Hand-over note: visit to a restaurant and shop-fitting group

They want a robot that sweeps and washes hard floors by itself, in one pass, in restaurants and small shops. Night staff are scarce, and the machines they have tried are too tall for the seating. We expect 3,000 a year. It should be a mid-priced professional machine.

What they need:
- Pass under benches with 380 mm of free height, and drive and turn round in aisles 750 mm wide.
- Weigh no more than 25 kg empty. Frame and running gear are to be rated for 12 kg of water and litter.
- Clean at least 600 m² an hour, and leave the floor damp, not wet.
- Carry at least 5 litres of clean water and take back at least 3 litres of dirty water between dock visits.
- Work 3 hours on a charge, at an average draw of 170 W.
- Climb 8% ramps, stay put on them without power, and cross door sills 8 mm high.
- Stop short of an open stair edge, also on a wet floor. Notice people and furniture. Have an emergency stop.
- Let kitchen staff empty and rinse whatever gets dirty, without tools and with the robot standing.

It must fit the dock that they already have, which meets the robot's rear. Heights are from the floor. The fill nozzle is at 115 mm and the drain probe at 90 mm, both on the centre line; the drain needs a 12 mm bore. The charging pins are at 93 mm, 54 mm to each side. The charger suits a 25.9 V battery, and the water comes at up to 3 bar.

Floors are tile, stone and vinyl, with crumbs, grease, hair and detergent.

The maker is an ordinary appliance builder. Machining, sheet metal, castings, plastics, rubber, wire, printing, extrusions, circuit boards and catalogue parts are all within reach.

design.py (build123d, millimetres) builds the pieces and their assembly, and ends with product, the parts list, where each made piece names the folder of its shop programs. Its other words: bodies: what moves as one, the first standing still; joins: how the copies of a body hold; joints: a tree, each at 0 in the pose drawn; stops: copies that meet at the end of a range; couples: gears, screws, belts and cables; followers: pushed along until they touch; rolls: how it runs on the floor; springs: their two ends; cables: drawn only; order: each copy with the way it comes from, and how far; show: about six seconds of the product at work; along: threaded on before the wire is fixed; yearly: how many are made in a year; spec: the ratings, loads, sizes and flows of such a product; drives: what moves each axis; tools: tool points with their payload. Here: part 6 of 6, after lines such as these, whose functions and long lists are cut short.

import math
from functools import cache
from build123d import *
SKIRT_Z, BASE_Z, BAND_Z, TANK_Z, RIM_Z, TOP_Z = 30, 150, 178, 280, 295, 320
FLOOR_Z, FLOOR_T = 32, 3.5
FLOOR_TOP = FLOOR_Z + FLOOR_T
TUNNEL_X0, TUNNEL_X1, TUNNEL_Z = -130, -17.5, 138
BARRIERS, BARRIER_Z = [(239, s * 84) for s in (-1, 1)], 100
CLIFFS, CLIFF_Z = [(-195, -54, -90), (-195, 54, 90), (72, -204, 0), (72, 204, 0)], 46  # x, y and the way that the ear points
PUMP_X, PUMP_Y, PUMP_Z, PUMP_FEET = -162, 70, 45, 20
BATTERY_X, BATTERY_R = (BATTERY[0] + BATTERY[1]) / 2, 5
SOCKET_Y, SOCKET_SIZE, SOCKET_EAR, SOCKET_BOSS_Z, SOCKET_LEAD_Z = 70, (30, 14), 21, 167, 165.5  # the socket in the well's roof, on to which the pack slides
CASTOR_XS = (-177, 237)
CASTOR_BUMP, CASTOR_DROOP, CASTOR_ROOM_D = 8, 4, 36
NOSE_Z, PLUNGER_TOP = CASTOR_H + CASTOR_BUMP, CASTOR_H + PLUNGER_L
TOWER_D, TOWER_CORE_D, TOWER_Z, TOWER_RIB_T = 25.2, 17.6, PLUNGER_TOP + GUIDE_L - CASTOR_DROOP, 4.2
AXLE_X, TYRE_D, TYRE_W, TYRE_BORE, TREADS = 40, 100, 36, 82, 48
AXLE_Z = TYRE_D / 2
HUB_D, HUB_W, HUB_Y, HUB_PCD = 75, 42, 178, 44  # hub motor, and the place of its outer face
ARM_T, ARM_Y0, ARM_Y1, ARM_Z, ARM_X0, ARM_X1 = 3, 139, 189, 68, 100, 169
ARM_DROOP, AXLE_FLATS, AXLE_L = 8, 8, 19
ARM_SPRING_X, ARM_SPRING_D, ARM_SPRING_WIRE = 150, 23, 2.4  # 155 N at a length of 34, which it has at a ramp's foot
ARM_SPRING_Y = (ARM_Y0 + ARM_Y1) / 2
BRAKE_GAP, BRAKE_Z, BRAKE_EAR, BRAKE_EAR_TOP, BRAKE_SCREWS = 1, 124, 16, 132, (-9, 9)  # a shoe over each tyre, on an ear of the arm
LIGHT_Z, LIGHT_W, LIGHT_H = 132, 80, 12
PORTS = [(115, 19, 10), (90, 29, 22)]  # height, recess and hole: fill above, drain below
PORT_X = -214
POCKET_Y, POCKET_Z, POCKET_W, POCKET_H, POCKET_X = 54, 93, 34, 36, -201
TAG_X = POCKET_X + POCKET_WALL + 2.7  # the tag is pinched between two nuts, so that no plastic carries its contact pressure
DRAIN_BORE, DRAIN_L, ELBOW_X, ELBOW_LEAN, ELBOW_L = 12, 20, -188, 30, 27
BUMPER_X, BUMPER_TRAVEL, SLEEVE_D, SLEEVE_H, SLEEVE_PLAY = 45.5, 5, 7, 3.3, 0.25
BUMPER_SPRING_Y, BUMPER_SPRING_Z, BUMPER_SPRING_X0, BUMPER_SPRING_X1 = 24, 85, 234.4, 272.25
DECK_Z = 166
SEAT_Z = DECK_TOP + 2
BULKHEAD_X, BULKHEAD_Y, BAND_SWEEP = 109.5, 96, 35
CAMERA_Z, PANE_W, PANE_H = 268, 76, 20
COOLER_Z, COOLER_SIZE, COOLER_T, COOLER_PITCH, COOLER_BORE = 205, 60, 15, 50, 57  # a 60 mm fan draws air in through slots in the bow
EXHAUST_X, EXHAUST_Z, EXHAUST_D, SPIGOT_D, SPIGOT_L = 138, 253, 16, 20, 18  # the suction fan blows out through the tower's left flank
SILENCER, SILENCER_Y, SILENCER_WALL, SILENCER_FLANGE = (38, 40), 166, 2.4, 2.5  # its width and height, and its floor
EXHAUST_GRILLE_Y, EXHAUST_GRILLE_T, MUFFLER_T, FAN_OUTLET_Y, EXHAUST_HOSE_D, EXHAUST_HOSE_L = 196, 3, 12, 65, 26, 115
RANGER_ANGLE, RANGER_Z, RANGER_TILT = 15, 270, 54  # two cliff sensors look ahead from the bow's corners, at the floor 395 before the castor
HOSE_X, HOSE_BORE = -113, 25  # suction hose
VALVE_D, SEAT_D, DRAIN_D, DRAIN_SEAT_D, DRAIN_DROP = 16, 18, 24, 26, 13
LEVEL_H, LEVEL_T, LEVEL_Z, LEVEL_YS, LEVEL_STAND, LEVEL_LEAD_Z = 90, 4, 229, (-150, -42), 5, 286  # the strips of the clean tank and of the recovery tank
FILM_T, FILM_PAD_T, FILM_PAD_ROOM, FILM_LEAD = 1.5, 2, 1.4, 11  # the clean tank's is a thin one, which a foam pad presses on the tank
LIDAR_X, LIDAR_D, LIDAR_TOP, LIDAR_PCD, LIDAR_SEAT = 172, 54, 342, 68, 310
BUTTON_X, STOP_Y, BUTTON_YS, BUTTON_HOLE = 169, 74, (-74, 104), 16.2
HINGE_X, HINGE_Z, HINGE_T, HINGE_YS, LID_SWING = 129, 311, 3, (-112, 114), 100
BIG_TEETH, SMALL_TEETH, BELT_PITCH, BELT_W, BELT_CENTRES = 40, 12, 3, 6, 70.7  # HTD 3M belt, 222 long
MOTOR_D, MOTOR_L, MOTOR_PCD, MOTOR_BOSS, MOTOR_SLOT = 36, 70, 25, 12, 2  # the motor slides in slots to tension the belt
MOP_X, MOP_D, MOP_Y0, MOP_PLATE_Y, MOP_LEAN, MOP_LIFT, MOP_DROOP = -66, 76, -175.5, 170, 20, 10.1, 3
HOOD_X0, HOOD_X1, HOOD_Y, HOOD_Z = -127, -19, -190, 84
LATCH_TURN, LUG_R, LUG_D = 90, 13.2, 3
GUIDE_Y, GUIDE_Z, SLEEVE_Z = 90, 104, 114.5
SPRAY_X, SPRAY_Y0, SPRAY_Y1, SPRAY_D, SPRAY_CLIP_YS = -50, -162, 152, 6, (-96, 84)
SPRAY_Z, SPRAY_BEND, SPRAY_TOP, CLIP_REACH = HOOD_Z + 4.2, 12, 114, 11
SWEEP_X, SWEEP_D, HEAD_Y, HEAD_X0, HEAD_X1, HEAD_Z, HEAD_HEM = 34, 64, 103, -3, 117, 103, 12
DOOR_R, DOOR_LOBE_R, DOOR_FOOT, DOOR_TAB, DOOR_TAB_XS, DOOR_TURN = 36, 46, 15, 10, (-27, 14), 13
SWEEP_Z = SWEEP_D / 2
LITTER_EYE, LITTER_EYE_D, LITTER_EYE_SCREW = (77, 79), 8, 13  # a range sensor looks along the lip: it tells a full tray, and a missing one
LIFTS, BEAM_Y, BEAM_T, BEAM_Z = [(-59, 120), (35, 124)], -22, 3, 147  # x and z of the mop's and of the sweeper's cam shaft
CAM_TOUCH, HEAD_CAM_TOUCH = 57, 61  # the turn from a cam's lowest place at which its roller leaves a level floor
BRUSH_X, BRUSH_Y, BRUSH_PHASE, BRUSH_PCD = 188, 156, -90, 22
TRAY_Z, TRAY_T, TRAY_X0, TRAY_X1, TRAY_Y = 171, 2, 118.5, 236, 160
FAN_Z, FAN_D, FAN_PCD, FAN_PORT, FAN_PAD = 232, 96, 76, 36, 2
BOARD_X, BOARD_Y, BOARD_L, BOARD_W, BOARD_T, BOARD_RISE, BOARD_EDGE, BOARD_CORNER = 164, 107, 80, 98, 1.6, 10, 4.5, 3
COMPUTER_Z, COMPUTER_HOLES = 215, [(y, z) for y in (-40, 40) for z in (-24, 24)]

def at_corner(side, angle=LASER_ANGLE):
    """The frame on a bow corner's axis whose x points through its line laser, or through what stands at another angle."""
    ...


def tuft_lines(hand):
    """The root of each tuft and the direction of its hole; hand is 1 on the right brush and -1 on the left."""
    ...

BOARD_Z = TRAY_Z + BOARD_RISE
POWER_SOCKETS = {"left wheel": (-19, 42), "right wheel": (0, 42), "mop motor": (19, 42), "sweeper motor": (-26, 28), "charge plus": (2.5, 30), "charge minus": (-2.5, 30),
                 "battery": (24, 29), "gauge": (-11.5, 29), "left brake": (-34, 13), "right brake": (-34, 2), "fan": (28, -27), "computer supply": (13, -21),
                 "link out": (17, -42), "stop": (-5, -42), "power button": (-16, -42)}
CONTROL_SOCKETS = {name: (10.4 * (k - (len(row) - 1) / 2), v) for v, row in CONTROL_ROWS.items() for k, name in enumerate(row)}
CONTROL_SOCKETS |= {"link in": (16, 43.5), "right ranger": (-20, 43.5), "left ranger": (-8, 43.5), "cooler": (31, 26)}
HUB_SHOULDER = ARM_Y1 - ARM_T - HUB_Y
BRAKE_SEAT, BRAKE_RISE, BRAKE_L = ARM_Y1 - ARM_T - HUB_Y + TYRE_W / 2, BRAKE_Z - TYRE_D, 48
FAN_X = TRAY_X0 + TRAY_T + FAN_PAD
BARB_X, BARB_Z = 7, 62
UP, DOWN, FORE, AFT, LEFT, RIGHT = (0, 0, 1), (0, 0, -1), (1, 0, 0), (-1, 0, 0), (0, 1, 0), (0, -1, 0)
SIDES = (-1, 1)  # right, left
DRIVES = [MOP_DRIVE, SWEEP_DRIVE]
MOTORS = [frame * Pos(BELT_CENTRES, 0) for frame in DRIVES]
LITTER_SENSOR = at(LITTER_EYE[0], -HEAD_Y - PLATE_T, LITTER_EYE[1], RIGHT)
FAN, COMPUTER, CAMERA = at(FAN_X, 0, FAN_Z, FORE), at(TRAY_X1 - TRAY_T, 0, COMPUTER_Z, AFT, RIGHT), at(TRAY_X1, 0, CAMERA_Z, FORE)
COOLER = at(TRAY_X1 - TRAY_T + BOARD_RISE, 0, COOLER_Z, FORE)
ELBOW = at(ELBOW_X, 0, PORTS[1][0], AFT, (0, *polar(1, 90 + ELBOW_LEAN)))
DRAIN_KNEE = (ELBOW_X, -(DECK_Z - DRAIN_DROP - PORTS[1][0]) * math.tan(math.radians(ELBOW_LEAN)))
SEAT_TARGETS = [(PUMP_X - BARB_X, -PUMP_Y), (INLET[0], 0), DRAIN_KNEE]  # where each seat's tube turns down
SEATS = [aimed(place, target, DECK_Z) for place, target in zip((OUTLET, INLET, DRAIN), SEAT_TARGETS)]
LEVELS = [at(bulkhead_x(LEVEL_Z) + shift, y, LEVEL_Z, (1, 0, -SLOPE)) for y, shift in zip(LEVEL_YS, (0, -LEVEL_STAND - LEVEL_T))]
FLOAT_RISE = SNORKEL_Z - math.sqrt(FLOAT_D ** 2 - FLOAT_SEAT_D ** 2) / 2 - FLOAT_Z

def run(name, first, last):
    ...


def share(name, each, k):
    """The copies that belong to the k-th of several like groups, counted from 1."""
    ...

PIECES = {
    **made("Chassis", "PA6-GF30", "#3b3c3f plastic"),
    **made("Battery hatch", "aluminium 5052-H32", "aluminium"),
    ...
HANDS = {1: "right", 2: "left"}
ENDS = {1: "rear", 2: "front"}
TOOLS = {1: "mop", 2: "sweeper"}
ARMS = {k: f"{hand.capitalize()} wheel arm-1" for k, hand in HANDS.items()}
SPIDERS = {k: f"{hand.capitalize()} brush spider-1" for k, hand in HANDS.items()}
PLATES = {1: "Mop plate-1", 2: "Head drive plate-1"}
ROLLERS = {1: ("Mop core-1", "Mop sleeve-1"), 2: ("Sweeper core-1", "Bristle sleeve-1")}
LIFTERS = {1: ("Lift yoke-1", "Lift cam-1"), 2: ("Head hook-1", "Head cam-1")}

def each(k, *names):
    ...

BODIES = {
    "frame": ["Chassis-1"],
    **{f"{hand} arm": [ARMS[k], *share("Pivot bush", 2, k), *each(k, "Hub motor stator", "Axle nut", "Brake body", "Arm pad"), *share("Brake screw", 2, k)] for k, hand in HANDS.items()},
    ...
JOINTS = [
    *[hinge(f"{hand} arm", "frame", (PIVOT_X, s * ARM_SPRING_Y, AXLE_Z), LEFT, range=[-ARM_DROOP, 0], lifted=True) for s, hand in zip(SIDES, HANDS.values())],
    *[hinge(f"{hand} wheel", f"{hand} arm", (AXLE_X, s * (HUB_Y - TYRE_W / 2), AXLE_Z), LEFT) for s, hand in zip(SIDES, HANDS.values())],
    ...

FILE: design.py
STOPS = [
    *[{"joint": f"{hand} arm", "at": angle, "between": pair} for k, hand in HANDS.items() for angle, pair in ((0, [f"Arm pad-{k}", "Chassis-1"]), (-ARM_DROOP, [ARMS[k], f"Droop washer-{k}"]))],
    *[{"joint": "plunger", "at": travel, "between": [piece, "Chassis-1"]} for travel, piece in ((CASTOR_BUMP, "Castor head-2"), (-CASTOR_DROOP, "Plunger screw-1"))],
    *[{"joint": "bumper", "at": travel, "between": ["Bumper-1", "Bumper sleeve-3"]} for travel in (0, BUMPER_TRAVEL)],
    *[{"joint": "latch.turn", "at": angle, "between": ["Latch knob-1", "End cap-1"]} for angle in (0, -LATCH_TURN)],
    *[{"joint": f"{hand} brake", "at": BRAKE_GAP, "between": each(k, "Brake shoe", "Tyre")} for k, hand in HANDS.items()],
    *[{"joint": "float", "at": rise, "between": ["Float-1", stop]} for rise, stop in ((0, "Recovery tank-1"), (FLOAT_RISE, "Float seat-1"))],
    {"joint": "lid", "at": 0, "between": ["Lid-1", "Tank rim-1"]},
    {"joint": "lid", "at": LID_SWING, "between": ["Hinge arm-1", "Lid stop screw-1"]},
]

DRIVEN = [
    *[{"joint": f"{hand} wheel", "by": each(k, "Hub motor stator", "Hub motor rotor"), "rated": 1.2, "peak": 3.6, "speed": 1200, "brake": True} for k, hand in HANDS.items()],
    *[{"joint": f"{hand} brake", "by": each(k, "Brake body", "Brake shoe"), "rated": 120, "peak": 150, "speed": 40} for k, hand in HANDS.items()],
    *[{"joint": f"{hand} brush", "by": each(k, "Brush motor", "Brush motor shaft"), "rated": 0.3, "peak": 0.4, "speed": 600} for k, hand in HANDS.items()],
    *[{"joint": f"{tool} roller", "by": each(k, "Roller motor", "Roller motor shaft"), "rated": 0.7, "peak": 1.4, "speed": 3240} for k, tool in TOOLS.items()],
    *[{"joint": f"{tool} cam", "by": each(k, "Lift motor", "Lift motor shaft"), "rated": 0.5, "peak": 0.7, "speed": 180} for k, tool in TOOLS.items()],
    {"joint": "fan", "by": ["Fan housing-1", "Fan impeller-1"], "rated": 0.035, "peak": 0.07, "speed": 108000},
    {"joint": "cooler", "by": ["Cooler frame-1", "Cooler rotor-1"], "rated": 0.001, "peak": 0.002, "speed": 24000},
    {"joint": "lidar", "by": ["Lidar base-1", "Lidar head-1"], "rated": 0.002, "peak": 0.005, "speed": 3600},
]


def joined(how, to, *pieces):
    return [[piece, to, how] for piece in pieces]


JOINS = [
    *joined("glue", "Chassis-1", *run("Glide pad", 1, 2)),
    *joined("press", "Chassis-1", "Plunger bush-1", *run("Hatch insert", 1, 4)),  # the inserts are knurled and set hot
    *joined("glue", "Chassis-1", *run("Battery pad", 1, 2)),
    *joined("glue", "Battery hatch-1", *run("Battery pad", 3, 4)),
    *[join for k in HANDS for join in (
        joined("press", ARMS[k], *share("Pivot bush", 2, k)) + joined("glue", ARMS[k], f"Arm pad-{k}") + joined("glue", f"Wheel rim-{k}", f"Tyre-{k}")
        + joined("press", SPIDERS[k], f"Brush hub-{k}", *share("Tuft", 6, k)))],
    *[join for k in TOOLS for join in (
        joined("press", f"Bearing housing-{k}", f"Shaft seal-{k}", *share("Bearing outer ring", 2, k))
        + joined("press", f"Spindle-{k}", *share("Bearing inner ring", 2, k))
        + joined("glue", *ROLLERS[k], *each(k, "Drive plug", "Idle plug")) + joined("press", f"Idle stub-{k}", f"Idle plug-{k}")
        + joined("glue", LIFTERS[k][1], f"Cam magnet-{k}") + joined("glue", "Lift beam-1", f"Cam sensor-{k}"))],
    *joined("glue", "End cap-1", "Bearing outer ring-5"),
    *joined("press", "Bearing housing-3", "Bearing outer ring-6"),
    *joined("press", "Head idle plate-1", "Pivot bush-5"),
    *joined("press", "Head drive plate-1", "Pivot bush-6"),
    *joined("glue", "Head housing-1", "Sweeper lip-1"),
    *joined("glue", "Tray lid-1", *run("Tray magnet", 1, 2)),
    *joined("glue", "Litter tray-1", *run("Tray magnet", 3, 4)),
    *[[f"Tray magnet-{k}", f"Tray magnet-{k + 2}", "magnet"] for k in (1, 2)],  # about 30 N in all, for a tray of 3 N
    *joined("press", "Mop hood-1", *run("Guide insert", 1, 2)),  # knurled and set hot
    *joined("press", "Latch knob-1", "Latch pin-1"),
    *joined("glue", "End cap-1", "Latch washer-1"),
    *joined("clamp", "Sewage box-1", "Wiper blade-1"),
    *joined("press", "Sewage box-1", "Pickup tube-1"),
    *joined("press", "Spray bar-1", "Spray bar cap-1"),
    *joined("clamp", "Spray bar-1", *run("Spray bar clip", 1, 2)),
    *joined("press", "Electronics tray-1", *run("Standoff", 1, 8), *run("Cooler standoff", 1, 4)),  # self-clinching
    *joined("clamp", "Electronics tray-1", *run("Edge trim", 1, 2)),
    *joined("press", "Silencer-1", "Muffler-1", "Exhaust grille-1"),
    *joined("press", "Exhaust hose-1", "Silencer-1", "Fan housing-1"),
    *joined("clamp", "Exhaust hose-1", *run("Hose clip", 1, 2)),
    *joined("glue", "Rear shell-1", "Rear panel-1", *run("Flank window", 1, 2), *run("Side range sensor", 1, 2)),
    *joined("glue", "Rear panel-1", "Light bar-1", "LED strip-1"),
    *joined("glue", "Bumper-1", "Bumper guard-1"),
    *joined("glue", "Deck-1", *each(1, "Camera pane", "Inlet seal", "Drain seat", "Silencer", "Intake seal", "Film pad", "Level sensor")),
    *joined("glue", "Deck-1", *[c for k in HANDS for c in each(k, "Line laser", "Cliff ranger", "Valve seat")]),
    *joined("glue", "Film pad-1", "Level film-1"),
    *joined("press", "Deck-1", "Fan cuff-1"),
    *joined("weld", "Clean tank-1", "Tank rim-1", *run("Valve nut", 1, 2)),  # the rim on a hot plate, the nuts by spinning; the beads are left out
    *joined("weld", "Tank rim-1", *run("Tank handle", 1, 2)),
    *joined("press", "Tank rim-1", "Filler cap-1"),
    *joined("press", "Recovery tank-1", "Air filter-1", "Float seat-1", "Duckbill valve-1"),
    *joined("press", "Float seat-1", "Float cover-1"),
    *joined("press", "Tank cover-1", "Tank seal-1"),
    *joined("snap", "Recovery tank-1", "Tank cover-1"),
]


# ---- Order of assembly
def put(what, way=None, travel=25):
    step = {"put": [what] if isinstance(what, str) else list(what)}
    return {**step, "from": list(way), "travel": travel} if way else step


def group(name, *steps):
    return {"group": name, "steps": list(steps)}


def bearing(n):
    return each(n, "Bearing inner ring", "Bearing outer ring")


def castor(k):
    return each(k, "Castor head", "Castor fork", "Castor hub", "Castor tread")


def wheel_steps(k):
    out, inward = (RIGHT, LEFT) if k == 1 else (LEFT, RIGHT)
    inner, outer = share("Pivot bush", 2, k)
    return [
        group(f"{HANDS[k]} tyre", put(f"Wheel rim-{k}"), put(f"Tyre-{k}", inward, 45)),
        group(f"{HANDS[k]} hub", put(each(k, "Hub motor stator", "Hub motor rotor")), put(f"@{HANDS[k]} tyre", out, 65), put(share("Rim screw", 4, k), out)),
        group(f"{HANDS[k]} wheel", put(ARMS[k]), put(inner, out, 10), put(outer, inward, 10), put(f"Arm pad-{k}", DOWN, 40), put(f"@{HANDS[k]} hub", inward, 80),
              put(f"Axle nut-{k}", out), put(each(k, "Brake body", "Brake shoe"), inward, 50), put(share("Brake screw", 2, k), out)),
    ]


def drive_steps(k):
    """A side plate with its spindle, motor and belt, and the roller that goes with it."""
    tool, toward_motor = TOOLS[k], tuple(DRIVES[k - 1].x_axis.direction)
    return [
        group(f"{tool} spindle", put(f"Bearing housing-{k}"), put(bearing(2 * k), RIGHT), put(bearing(2 * k - 1), RIGHT), put(f"Shaft seal-{k}", RIGHT), put(f"Spindle-{k}", RIGHT, 45)),
        group(f"{tool} drive", put(PLATES[k]), put(f"@{tool} spindle", LEFT, 45), put(share("Housing screw", 3, k), LEFT),
              put(each(k, "Roller motor", "Roller motor shaft"), RIGHT), put(share("Roller motor screw", 4, k), LEFT),
              put(f"Pulley spacer-{k}", LEFT), put(each(k, "Roller pulley", "Motor pulley"), LEFT),
              put(f"Roller pulley screw-{k}", toward_motor, 12), put(f"Motor pulley screw-{k}", toward_motor, 12),
              {"put": [f"Belt-{k}"], "in_place": "wound"},  # an endless belt, laid on with the motor slid in
              put(f"Belt cover-{k}", LEFT, 30), put(share("Belt cover screw", 2, k), LEFT)),
        group(f"{tool} roller", put(ROLLERS[k][0]), put(ROLLERS[k][1], RIGHT, 360), put(f"Drive plug-{k}", LEFT, 40), put(f"Idle plug-{k}", RIGHT, 40), put(f"Idle stub-{k}", RIGHT, 40)),
    ]


ORDER = [
    put("Chassis-1"),
    put(run("Glide pad", 1, 2), AFT), put("Plunger bush-1", DOWN, 90), put(run("Hatch insert", 1, 4), DOWN, 40),
    put(castor(1), DOWN, 70), put("Castor washer-1", UP), put("Castor nut-1", UP),
    *[put(each(k, "Brush motor", "Brush motor shaft"), UP, 150) for k in HANDS], put(run("Brush motor screw", 1, 8), DOWN),
    put([*run("Cliff sensor", 1, 4), "Pump-1", "Water valve-1"], UP, 150), put(run("Cliff sensor screw", 1, 4) + run("Pump screw", 1, 4), UP, 150),
    put(run("Wheel spring", 1, 2), UP, 150),
    *wheel_steps(1), *wheel_steps(2), put("@right wheel", UP, 180), put("@left wheel", UP, 180),
    *drive_steps(2),
    group("roller door", put("Bearing housing-3"), put(bearing(6), LEFT), put("Roller door-1", LEFT), put(share("Housing screw", 3, 3), RIGHT)),
    group("sweeper", put("Head housing-1"), put("Sweeper lip-1", DOWN), put("@sweeper drive", LEFT, 70),
          put("Head idle plate-1", RIGHT), put(run("Head plate screw", 1, 3), RIGHT), put(run("Head plate screw", 4, 6), LEFT),
          put("Litter sensor-1", RIGHT), put(["Litter sensor screw-1", *run("Door stud", 1, 2)], RIGHT), put("@sweeper roller", RIGHT, 240),
          {**put("@roller door", RIGHT, 30), "turn": {"at": [SWEEP_X, 0, SWEEP_Z], "axis": list(RIGHT), "angle": DOOR_TURN}}, put("Door detent-1", RIGHT),
          put("Pivot bush-5", RIGHT), put("Pivot bush-6", LEFT)),
    put("@sweeper", UP, 180),
    put("Pivot shaft-1", RIGHT, 420), put(run("Pivot clip", 1, 2), UP),
    put(run("Droop washer", 1, 2), UP), put(run("Droop screw", 1, 2), UP),  # these screws are the first to load the wheel springs
    *drive_steps(1),
    group("sewage box", put("Sewage box-1"), put("Wiper blade-1", UP, 50), put("Pickup tube-1", UP, 80)),
    group("spray bar", put("Spray bar-1"), put(run("Spray bar clip", 1, 2), RIGHT, 270), put("Spray bar cap-1", RIGHT)),
    group("end cap", put("End cap-1"), put(bearing(5), LEFT), put("Latch washer-1", RIGHT), put("Latch knob-1", RIGHT)),
    group("mop", put("Mop hood-1"), put(run("Guide insert", 1, 2), UP), put("Scraper-1", DOWN, 60), put(run("Scraper screw", 1, 4), DOWN, 60),
          put("Box rail-1", AFT, 30), put(run("Box rail screw", 1, 2), UP), put("@sewage box", RIGHT, 380),
          put("@end cap", RIGHT, 40), {"put": ["Latch pin-1"], "path": [[0, 0, -18], [0, 8, 0], [20, 0, 0], [0, 12, 0], [0, 0, -90]]},
          {"put": ["@spray bar"], "path": [[0, 0, 0.5], [0, 42, 0], [0, 0, 50]]}, put(run("Clip screw", 1, 2), UP),
          put("@mop roller", LEFT, 380), put("@mop drive", LEFT, 70), put(run("Mop plate screw", 1, 2), LEFT)),
    put("Mop spring-1", DOWN, 140), put("@mop", DOWN, 140), put(run("Guide screw", 1, 2), UP, 60),
    *[group(f"{tool} cam", put(LIFTERS[k][1]), put(f"Cam magnet-{k}", LEFT)) for k, tool in TOOLS.items()],
    group("lifts", put("Lift beam-1"), *[put(each(k, "Lift motor", "Lift motor shaft"), RIGHT, 60) for k in TOOLS], put(run("Lift motor screw", 1, 8), LEFT),
          put(run("Cam sensor", 1, 2), LEFT), put("@mop cam", LEFT), put("@sweeper cam", LEFT), put(run("Cam washer", 1, 2), LEFT), put(run("Cam screw", 1, 2), LEFT)),
    put("@lifts", UP, 80), put(run("Beam screw", 1, 3), UP), put(["Lift yoke-1", "Head hook-1"], UP, 80), put(run("Yoke screw", 1, 4), UP, 80),
    put(run("Light barrier", 1, 2), UP, 80), put(run("Barrier screw", 1, 2), UP, 80),
    put(["Battery socket-1", *run("Battery pad", 1, 2)], DOWN, 150), put(run("Socket screw", 1, 2), DOWN, 150),
    # In service the hatch and the pack come out downward, past the front castor when that is turned to lead.
    group("hatch", put("Battery hatch-1"), put(run("Battery pad", 3, 4), UP)), put("Battery-1", DOWN, 140), put("@hatch", DOWN, 40), put(run("Hatch screw", 1, 4), DOWN, 40),
    group("front castor", put("Castor plunger-1"), put(castor(2), DOWN)), put("Castor spring-1", DOWN, 130), put("@front castor", DOWN, 100), put("Plunger screw-1", UP, 60),
    group("tray", put("Electronics tray-1"), put(run("Standoff", 1, 8), DOWN), put(run("Cooler standoff", 1, 4), AFT),
          put("Edge trim-1", RIGHT), put("Edge trim-2", LEFT),
          put("Depth camera-1", FORE), put(run("Camera screw", 1, 2), AFT), put("Computer-1", RIGHT, 220), put(run("Computer screw", 1, 4), FORE),
          put(["Cooler frame-1", "Cooler rotor-1"], FORE), put(run("Cooler screw", 1, 4), FORE), put(["Power board-1", "Controller board-1"], UP, 110), put(run("Board screw", 1, 8), UP),
          put("Fan pad-1", UP, 110), put(run("Fan spacer", 1, 3), FORE), put(["Fan housing-1", "Fan impeller-1"], UP, 120), put(run("Fan screw", 1, 3), AFT)),
    put("@tray", UP, 40), put(run("Tray screw", 1, 4), UP, 120),
    group("rear panel", put("Rear panel-1"), put("Light bar-1", FORE), put("LED strip-1", FORE), put([*run("Charge contact", 1, 2), "Fill port-1", "Drain port-1"], AFT, 40),
          put([*run("Contact back nut", 1, 2), "Fill port nut-1", "Drain port nut-1"], FORE), put([*run("Contact tag", 1, 2), "Drain elbow-1"], FORE),
          put(run("Contact washer", 1, 2), FORE), put(run("Contact nut", 1, 2), FORE)),
    group("rear shell", put("Rear shell-1"), put("@rear panel", FORE, 300), put("Flank window-1", RIGHT), put("Flank window-2", LEFT),
          put("Side range sensor-1", LEFT), put("Side range sensor-2", RIGHT)),
    put("@rear shell", UP, 260), put(run("Shell screw", 1, 4), UP),
    put(run("Bumper spring", 1, 2), FORE, 40), put(run("Bumper washer", 1, 4), UP),
    group("bumper", put("Bumper-1"), put("Bumper guard-1", FORE, 240)), put("@bumper", FORE, 240),
    put(run("Bumper sleeve", 1, 4), UP), put(run("Bumper washer", 5, 8), UP), put(run("Bumper screw", 1, 4), UP),
    group("clean tank", put("Clean tank-1"), put(run("Valve nut", 1, 2), UP, 110), put(["Outlet valve-1", "Fill valve-1"], DOWN, 70), put("Shut-off valve-1", UP, 70),
          put("Tank rim-1", UP), put(run("Tank handle", 1, 2), UP), put("Filler cap-1", UP)),
    group("float seat", put("Float seat-1"), put("Float cover-1", UP)),
    group("tank cover", put("Tank cover-1"), put("Tank seal-1", DOWN)),
    group("recovery tank", put("Recovery tank-1"), put("Drain valve-1", DOWN, 40), put("Drain nut-1", UP, 130), put("Air filter-1", UP),
          put("Float-1", UP, 130), put("@float seat", UP), put("Duckbill valve-1", UP, 40), put("Bail-1", DOWN, 140), put("@tank cover", UP)),
    *[group(f"{hand} hinge", put(f"Hinge bracket-{k}"), put(f"Hinge washer-{2 * k - 1}", RIGHT), put(f"Hinge arm-{k}", RIGHT), put(f"Hinge washer-{2 * k}", RIGHT),
            *[put(spring, RIGHT) for spring in share("Hinge spring", 4, k)], put(each(k, "Hinge screw", "Lid stop screw"), RIGHT), put(share("Hinge nut", 2, k), LEFT))
      for k, hand in HANDS.items()],
    group("lid", put("Lid-1"), put("@right hinge", DOWN, 40), put("@left hinge", DOWN, 40), put(run("Hinge arm screw", 1, 4), DOWN, 40)),
    group("top", put("Top cover-1"), put(["Lidar base-1", "Lidar head-1"], DOWN, 70), put(run("Lidar screw", 1, 3), DOWN),
          put(run("Cover angle", 1, 4), DOWN), put(run("Angle screw", 1, 8), DOWN),
          put(each(1, "Stop button", "Start button", "Power button"), UP, 40), put(run("Button nut", 1, 3), DOWN, 40), put("@lid", AFT, 120), put(run("Hinge bracket screw", 1, 4), DOWN)),
    group("deck", put("Deck-1"), put("Camera pane-1", FORE), put([*run("Line laser", 1, 2), *run("Cliff ranger", 1, 2)], DOWN, 140),
          put(["Fan cuff-1", "Level sensor-1", "Film pad-1", "Intake seal-1"], AFT), put("Level film-1", AFT),
          put([*run("Valve seat", 1, 2), "Drain seat-1"], DOWN), put("Inlet seal-1", UP)),
    # Hose and tubes are now pushed on through the deck's hand holes, and the tower's leads are plugged in through its open top.
    put("@deck", UP, 150), put(run("Deck screw", 1, 4), DOWN, 160),
    group("exhaust", put("Silencer-1"), put("Exhaust hose-1", RIGHT), put(run("Hose clip", 1, 2), RIGHT, 130), put("Muffler-1", LEFT, 40), put("Exhaust grille-1", LEFT)),
    put("@exhaust", LEFT, 180),
    group("tray lid", put("Tray lid-1"), put(run("Tray magnet", 1, 2), DOWN)),
    group("litter tray", put("Litter tray-1"), put(run("Tray magnet", 3, 4), UP), put("@tray lid", UP)), put("@litter tray", UP, 300),
    put("@clean tank", UP, 150), put("@recovery tank", UP, 150),
    put("@top", UP, 60), put(run("Cover screw", 3, 4), FORE),
    put(run("Cover screw", 1, 2), AFT, 15),  # with the lid swung open
    *[step for k, hand in HANDS.items() for step in (
        group(f"{hand} brush", put(SPIDERS[k]), put(f"Brush hub-{k}", DOWN),
              *[put(tuft, way.rotate(Axis.Z, -SIDES[k - 1] * BRUSH_PHASE), 15) for tuft, (_, way) in zip(share("Tuft", 6, k), tuft_lines(-SIDES[k - 1]))]),
        put(f"@{hand} brush", DOWN, 35))],
    put(run("Brush screw", 1, 2), DOWN),
]


# ---- Cables and tubes
def lead(d, finish, *corners):
    """A cable through corners (x, y, z), or (x, y, z, body) where that body carries them, with round bends."""
    points, through = [Vector(*c[:3]) for c in corners], []
    for k, (corner, point) in enumerate(zip(corners, points)):
        ways = [(points[j + 1] - points[j]).normalized() for j in (k - 1, k) if 0 <= j < len(points) - 1]
        reach = BEND * d * math.tan(math.radians(ways[0].get_angle(ways[-1]) / 2))
        for sign, way in zip((-1, 1), ways):
            through.append([corner[3] if len(corner) > 3 else "frame", [round(c, 1) for c in point + way * (sign * reach)], [round(c, 3) for c in way]])
    return {"d": d, "finish": finish, "through": through}


def socket(name):
    """The place of a board's socket in the robot."""
    side, (u, v) = (1, POWER_SOCKETS[name]) if name in POWER_SOCKETS else (-1, CONTROL_SOCKETS[name])
    return BOARD_X + u, side * BOARD_Y + v


def plugged(name, top):
    return [(*socket(name), top), (*socket(name), BOARD_Z + BOARD_T)]


def homing(name, d, *way, finish="black rubber"):
    """From a part along its way, then up beside the tray and over into its socket."""
    x, y = socket(name)
    inward = BOARD_Y + BOARD_W / 2 - abs(y)
    riser = (122 + 0.8 * (x - 124), math.copysign(max(TRAY_Y + 4 + inward / 3, abs(y) + 2 * BEND * d + 1), y))
    top = BOARD_Z + 14 + BEND * d + inward / 2
    return lead(d, finish, *way, (*riser, way[-1][2]), (*riser, top), *plugged(name, top))


def rear_run(side, lane):
    """From the stern along a flank, over the tunnel's roof."""
    return [(-128, side * (98 + lane), RUN_Z), (60, side * (150 + lane), RUN_Z)]


def bow_run(side, z):
    """From the bow's corner back along the battery; the left one crosses over, behind its well."""
    return [(228, side * 140, z), (192, side * 148, z)] + ([(123, 146, z), (123, 105, CROSS_Z), (123, -150, CROSS_Z)] if side > 0 else [])


def crossing(x, side):
    """From one flank to the other, behind the sweeper's lift."""
    return [(x, side * 140, CROSS_Z), (x, -side * 148, CROSS_Z)]


def from_pack(lane):
    """Out of the battery's socket, between the well's roof and the tray."""
    return [(BATTERY_X + lane, SOCKET_Y + y, SOCKET_LEAD_Z) for y in (SOCKET_SIZE[1] / 2, 25)]


def on(frame, x, y, z, *body):
    return (*(frame * Pos(x, y, z)).position, *body)


BEND, RUN_Z, CROSS_Z = 3.3, 158, 162  # bend radius in diameters, and the two levels of the harness
TUBE, BARB_TOP = "clear", PUMP_Z + BARB_Z
MOP_MOTOR_X, _, MOP_MOTOR_Z = MOTORS[0].position
SWEEP_MOTOR_Z, AXLE_END = SWEEP_Z + BELT_CENTRES, HUB_Y + HUB_SHOULDER + AXLE_L - 2.2

# Rails
#   25.9 V, 20 A: battery -> its socket -> fuse on the power board; the dock's contacts charge it at 10 A through three diodes.
#   24 V drives, 16.9 A peak: through a 30 A relay, whose coil circuit runs through the stop button and the controller's enable.
#     Before it closes, the controller switches on a precharge through a 47 ohm PTC, which also lies behind the stop button.
#     Each of the five drivers has a fuse of 5 A, and the controller's share one of 3 A.
#     With relay and precharge off, the rail bleeds to nothing; the controller reads it, and so finds a welded contact.
#   24 V logic and brakes, 1.3 A, and 3 A for the 0.2 s in which the brakes pull: through a slow fuse of 3 A and the latching power button.
#     The logic stays on after a stop.
#   5 V, 3 A: step-down converter on the power board, for computer, lidar and camera.
#   5 V, 1 A and 3.3 V, 0.25 A: converter and regulator on the controller board, for the sensors, the cooling fan and the microcontroller.
# Loads and their cables
#   Hub motors (3 A peak each), roller motors (2.5 A each) and fan (3.5 A) have their own drivers and encoders:
#     four cores each from the power board, 24 V and CAN.
#   Wheel brakes (1.2 A to pull, 0.13 A to hold): two cores each from the power board, through the stop button and low-side switches with 5 V on their gates.
#     Their springs apply them at a stop and without power: 72 N in all on a wet tread, more than a wet floor takes.
#   Brush and lift motors: two cores each from four bridges on the controller board, which limit them to 0.49 A and stop a jammed one.
#   Pump and water valve (0.2 A each): two cores each from low-side switches on the controller board, with JST XH plugs; the brush and lift motors have JST PH.
#   Cooling fan (0.2 A): 5 V and speed signal on the controller board.
#   Cam sensors, cliff sensors, litter sensor, light barriers, range sensors and the start button: 3.3 V and signal on the controller board.
#   Line lasers, level sensors and LED strip: 5 V, and signal on 5 V-tolerant pins of the controller.
#     Their leads and the cooling fan's end in JST ZH plugs (1.5 pitch, 1 A), the 3.3 V leads in JST PH (2.0 pitch), so neither mates with the other rail.
#   The battery's gauge tells charge, current and temperature over CAN; a divider on the dock's contacts tells the controller that it has docked.
#   Lidar and camera: USB on the computer, which has a serial line to the controller, with the only three-pole JST XH plug.
# The tyres carry what the front castor's spring and the rear castor leave: with the rollers raised, 170 N when the tanks are full.
# When they are empty, the arm springs lift the robot slightly off its arm pads, and press with at least 2 x 58 = 116 N.
# The controller holds travel to 0.6 m/s. On a wet floor (friction 0.3) it stops from there in 200 mm at most, with 50 ms of delay; the cliff rangers look 395 ahead.
# With the rollers down it stops in 170 mm. It backs only to dock, at 0.2 m/s, from which it stops in 19 mm.
# Each cable holds all the cores of its load. Plugs, ties, hose clips and the loops that let the top cover be lifted off are left out
CABLES = [
    lead(6, "red rubber", *from_pack(5), (162, 145, SOCKET_LEAD_Z), (162, 175, SOCKET_LEAD_Z), (162, 175, 224), *plugged("battery", 224)),
    homing("gauge", 2, *from_pack(-7), (154, 120, SOCKET_LEAD_Z)),
    homing("charge minus", 3.5, (TAG_X + 0.5, -POCKET_Y, POCKET_Z - 5), (TAG_X + 0.5, -POCKET_Y, 68), (TAG_X + 0.5, 40, 68), (TAG_X + 0.5, 40, 140), (-177, 88, 140), *rear_run(1, 0)),
    homing("charge plus", 3.5, (TAG_X + 0.5, POCKET_Y, POCKET_Z + 5), (TAG_X + 0.5, POCKET_Y, 134), (-177, 92, 146), *rear_run(1, 4), finish="red rubber"),
    *[homing(f"{hand} wheel", 4, (AXLE_X, s * AXLE_END, AXLE_Z + 5, f"{hand} arm"), (AXLE_X, s * AXLE_END, 100, f"{hand} arm"), (0, s * 196, 125),
             *([(0, 186, 152), (60, 180, 156)] if s > 0 else crossing(-8, s))) for s, hand in zip(SIDES, HANDS.values())],

    *[homing(f"{hand} brake", 2.5, (AXLE_X - BRAKE_L / 2, s * 160, 130, f"{hand} arm"), (AXLE_X - BRAKE_L / 2 - 10, s * 160, 130, f"{hand} arm"),
             *([(-3, 170, 156), (70, 186, 160)] if s > 0 else crossing(-3, s))) for s, hand in zip(SIDES, HANDS.values())],
    homing("mop motor", 4, (MOP_MOTOR_X, 118, MOP_MOTOR_Z + MOTOR_D / 2, "mop"), (MOP_MOTOR_X, 118, 146, "mop"), (-60, 138, 160), (0, 165, 155), (60, 165, 155)),
    homing("sweeper motor", 4, (SWEEP_X, HEAD_Y - MOTOR_L, SWEEP_MOTOR_Z, "sweeper"), (SWEEP_X, 15, SWEEP_MOTOR_Z, "sweeper"), (5, 15, 130), (5, 60, 155), (50, 160, 155)),
    lead(4, "black rubber", on(FAN, 31, 0, 68), (FAN_X + 68, socket("fan")[1], FAN_Z), *plugged("fan", 205)),
    lead(2, "black rubber", on(COOLER, -COOLER_SIZE / 2, 0, 4), on(COOLER, -66, 0, 4), *plugged("cooler", COOLER_Z)),
    lead(4, "black rubber", on(COMPUTER, -49, 20, 10), (TRAY_X1 - TRAY_T - 10, 95, COMPUTER_Z + 20), *plugged("computer supply", COMPUTER_Z + 20)),
    lead(5, "grey rubber", *plugged("link out", 210)[::-1], (203, 40, 210), (203, -40, 210), *plugged("link in", 210)),
    lead(3, "black rubber", on(COMPUTER, 49, 20, 10), (TRAY_X1 - TRAY_T - 10, -85, COMPUTER_Z + 20), *plugged("computer", COMPUTER_Z + 20)),
    lead(3, "black rubber", on(CAMERA, 45, 0, 8), (TRAY_X1 + 8, 58, CAMERA_Z), (TRAY_X1 - 18, 72, COMPUTER_Z + 10), (TRAY_X1 - 18, 49, COMPUTER_Z + 10)),
    lead(3, "black rubber", (LIDAR_X + 15, 0, LIDAR_SEAT - 12), (LIDAR_X + 15, 0, 280), (TRAY_X1 - 12, 0, 275), (TRAY_X1 - 12, 0, COMPUTER_Z + 33)),
    *[lead(3, "black rubber", (BUTTON_X, y, TOP_Z - 26), (BUTTON_X, y, 265), *plugged(name, 225))
      for name, y in (("stop", STOP_Y), ("start button", BUTTON_YS[0]), ("power button", BUTTON_YS[1]))],
    homing("right brush", 3, (BRUSH_X, -BRUSH_Y, FLOOR_TOP + 71), (BRUSH_X, -BRUSH_Y, 135)),
    homing("left brush", 3, (BRUSH_X, BRUSH_Y, FLOOR_TOP + 71), (BRUSH_X, BRUSH_Y, 142), (118, 152, 142), (118, 105, CROSS_Z), (118, -150, CROSS_Z)),
    homing("mop lift", 3, (-104, -28.9, LIFTS[0][1] + 8.6), (-104, -19, LIFTS[0][1] + 17.5), (-104, -19, RUN_Z), (-60, -40, RUN_Z), (0, -66, RUN_Z), (60, -162, RUN_Z)),
    homing("sweeper lift", 3, (-4, -49.7, LIFTS[1][1]), (-4, -85, LIFTS[1][1]), (-4, -85, 154), (70, -166, 154)),
    *[homing(f"{tool} cam", 1.5, (x, BEAM_Y + 0.9, z + 13.5), (x, BEAM_Y + 0.9, 154), (x + 20, -60, 154), (max(x + 20, 0), -100, 154), (80, -158, 154)) for (x, z), tool in zip(LIFTS, TOOLS.values())],
    homing("pump", 2.5, (PUMP_X - 12.2, -PUMP_Y, 58), (PUMP_X - 23, -PUMP_Y, 58), (PUMP_X - 20, -PUMP_Y - 14, 145), *rear_run(-1, 0)),
    homing("litter", 2, on(LITTER_SENSOR, 0, 0, 7, "sweeper"), on(LITTER_SENSOR, 0, 0, 16, "sweeper"), (LITTER_EYE[0], -122, 146), (90, -160, 146)),
    homing("water valve", 2.5, (PUMP_X - 11, PUMP_Y, 58), (PUMP_X - 23, PUMP_Y, 58), (PUMP_X - 20, PUMP_Y + 14, 150), (-128, 92, 150), (-80, 108, CROSS_Z), (2, 108, CROSS_Z), (2, -148, CROSS_Z)),
    homing("light", 2, (-211, -LIGHT_W / 2 + 8, LIGHT_Z), (-188, -LIGHT_W / 2, LIGHT_Z), (-170, -88, 150), *rear_run(-1, 3)),
    *[homing(f"{hand} rear cliff", 2, (-195, s * 54, CLIFF_Z + 12), (-195, s * 54, 64), (-186, s * 88, 74), (-176, s * 84, CROSS_Z), (-110, s * 145, CROSS_Z),
             *([(6, 162, CROSS_Z), (6, -148, CROSS_Z)] if s > 0 else [(60, -170, CROSS_Z)])) for s, hand in zip(SIDES, HANDS.values())],
    *[homing(f"{hand} flank cliff", 2, (72, s * 204, CLIFF_Z + 12), (76, s * 200, 130), (84, s * 180, CROSS_Z if s > 0 else 150),
             *(crossing(14, s) if s > 0 else [])) for s, hand in zip(SIDES, HANDS.values())],
    *[homing(f"{hand} barrier", 2, (249, s * 92.5, BARRIER_Z + 4), (249, s * 103, BARRIER_Z + 4), (240, s * 116, 126), *bow_run(s, 126)) for s, hand in zip(SIDES, HANDS.values())],
    homing("right range", 2, (14, -210, 117), (14, -210, 132), (14, -190, 154), (70, -184, 154)),
    homing("left range", 2, (14, 210, 117), (14, 210, 132), *crossing(10, 1)),
    lead(2, "black rubber", on(at_corner(-1), 158, 8, 255), on(at_corner(-1), 140, 8, 255), *plugged("right laser", 245)),
    lead(2, "black rubber", on(at_corner(1), 158, -8, 270), on(at_corner(1), 140, -8, 270), (192, 50, 286), (203, -20, 286), (192, -55, 286), *plugged("left laser", 255)),
    *[lead(2, "black rubber", on(at_corner(s, RANGER_ANGLE), 155, 0, 276), on(at_corner(s, RANGER_ANGLE), 135, 0, 276), *([(208, 30, 290), (208, -45, 290)] if s > 0 else []),
           *plugged(f"{hand} ranger", 276)) for s, hand in zip(SIDES, HANDS.values())],
    lead(2, "black rubber", on(LEVELS[0], 0, FILM_LEAD, -FILM_PAD_ROOM), on(LEVELS[0], 0, FILM_LEAD, 12), *plugged("clean level", LEVEL_Z + FILM_LEAD)),
    lead(2, "black rubber", on(LEVELS[1], 0, LEVEL_H / 2, 2), (BULKHEAD_X - 6, LEVEL_YS[1], LEVEL_LEAD_Z), (TRAY_X0 + 8, LEVEL_YS[1], LEVEL_LEAD_Z), *plugged("dirty level", LEVEL_LEAD_Z)),
    # water: tank to pump to valve to spray bar; the dock's two ports, the drain with a bore of 12; the suction hose, a bellows whose cuffs stretch over its spigots
    lead(6, TUBE, on(SEATS[0], 18, 0, -8), (*SEAT_TARGETS[0], RUN_Z), (*SEAT_TARGETS[0], BARB_TOP)),
    lead(6, TUBE, (PUMP_X + BARB_X, -PUMP_Y, BARB_TOP), (PUMP_X + BARB_X, -PUMP_Y, 133), (PUMP_X + BARB_X, PUMP_Y, 133), (PUMP_X + BARB_X, PUMP_Y, BARB_TOP)),
    lead(6, TUBE, (PUMP_X - BARB_X, PUMP_Y, BARB_TOP), (PUMP_X - BARB_X, PUMP_Y, 153), (-100, 110, 153), (SPRAY_X, SPRAY_Y1, 150, "mop"), (SPRAY_X, SPRAY_Y1, SPRAY_TOP, "mop")),
    lead(6, TUBE, (PORT_X + 20, 0, PORTS[0][0]), (*SEAT_TARGETS[1], PORTS[0][0]), (*SEAT_TARGETS[1], RUN_Z), on(SEATS[1], 18, 0, -8)),
    lead(15, TUBE, on(ELBOW, ELBOW_L, 0, 0), (*DRAIN_KNEE, DECK_Z - DRAIN_DROP), on(SEATS[2], DRAIN_SEAT_D + 2, 0, -DRAIN_DROP)),
    lead(29, "grey rubber", (HOSE_X, 0, HOOD_Z + 16, "mop"), (HOSE_X, 0, BASE_Z)),
]

product = {
    "name": "Floor-washing robot",
    "yearly": 3000,
    "pieces": PIECES,
    "bodies": BODIES,
    "joins": JOINS,
    "joints": JOINTS,
    "stops": STOPS,
    "drives": DRIVEN,
    "couples": [{"follows": f"{tool} motor", "drive": f"{tool} roller", "between": each(k, "Motor pulley", "Roller pulley"), "belt": f"Belt-{k}"} for k, tool in TOOLS.items()],
    "followers": [{"joint": tool, "between": list(LIFTERS[k]), "toward": -1} for k, tool in TOOLS.items()],
    "rolls": {"along": list(FORE), "wheels": [[f"{hand} wheel", f"Tyre-{k}"] for k, hand in HANDS.items()] + [[f"{end} castor wheel", f"Castor tread-{k}"] for k, end in ENDS.items()]},
    "springs": [
        *[{"copy": f"Wheel spring-{k}", "from": ["frame", [ARM_SPRING_X, s * ARM_SPRING_Y, FLOOR_TOP]], "to": [f"{HANDS[k]} arm", [ARM_SPRING_X, s * ARM_SPRING_Y, ARM_Z]]} for k, s in zip(HANDS, SIDES)],
        *[{"copy": f"Bumper spring-{k}", "from": ["frame", [BUMPER_SPRING_X0, s * BUMPER_SPRING_Y, BUMPER_SPRING_Z]],
           "to": ["bumper", [BUMPER_SPRING_X1, s * BUMPER_SPRING_Y, BUMPER_SPRING_Z]]} for k, s in zip(HANDS, SIDES)],
        {"copy": "Mop spring-1", "from": ["mop", [MOP_X, -GUIDE_Y, HOOD_Z]], "to": ["frame", [MOP_X, -GUIDE_Y, TUNNEL_Z]]},
        {"copy": "Castor spring-1", "from": ["plunger", [CASTOR_XS[1], 0, PLUNGER_TOP]], "to": ["frame", [CASTOR_XS[1], 0, TOWER_Z - FLOOR_T]]},
    ],
    "cables": CABLES,
    "order": ORDER,
    "tools": [{"on": "Deck-1", "at": [-30, 0, SEAT_Z], "payload_kg": 12}],
    "show": [
        {"move": {"mop cam": 180 - CAM_TOUCH, "sweeper cam": 180 - HEAD_CAM_TOUCH}, "seconds": 0.7},
        {"move": {"roll": 150}, "seconds": 0.8},
        {"move": {"mop cam": 0, "sweeper cam": 0}, "seconds": 0.7},
        {"move": {"roll": 700, "mop roller": 1800, "sweeper roller": 1800, "right brush": 720, "left brush": 720, "lidar": 1440, "fan": 3600, "cooler": 3600}, "seconds": 2.6, "steady": True},
        {"move": {"right brake": BRAKE_GAP, "left brake": BRAKE_GAP}, "seconds": 0.2},
        {"move": {"lid": LID_SWING}, "seconds": 0.9},
        {"move": {"lid": 0}, "seconds": 0.7},
    ],
    "spec": {"size": [None, None, LIDAR_TOP], "grams": 22000, "volts": 25.9, "watts": 170, "run_hours": 3,
             "flows": [{"of": "air", "bar": 0.003, "in": [EXHAUST_X, FAN_OUTLET_Y - 10, EXHAUST_Z], "out": [EXHAUST_X, SILENCER_Y, EXHAUST_Z], "bore": 15}]},  # the fan's exhaust
}
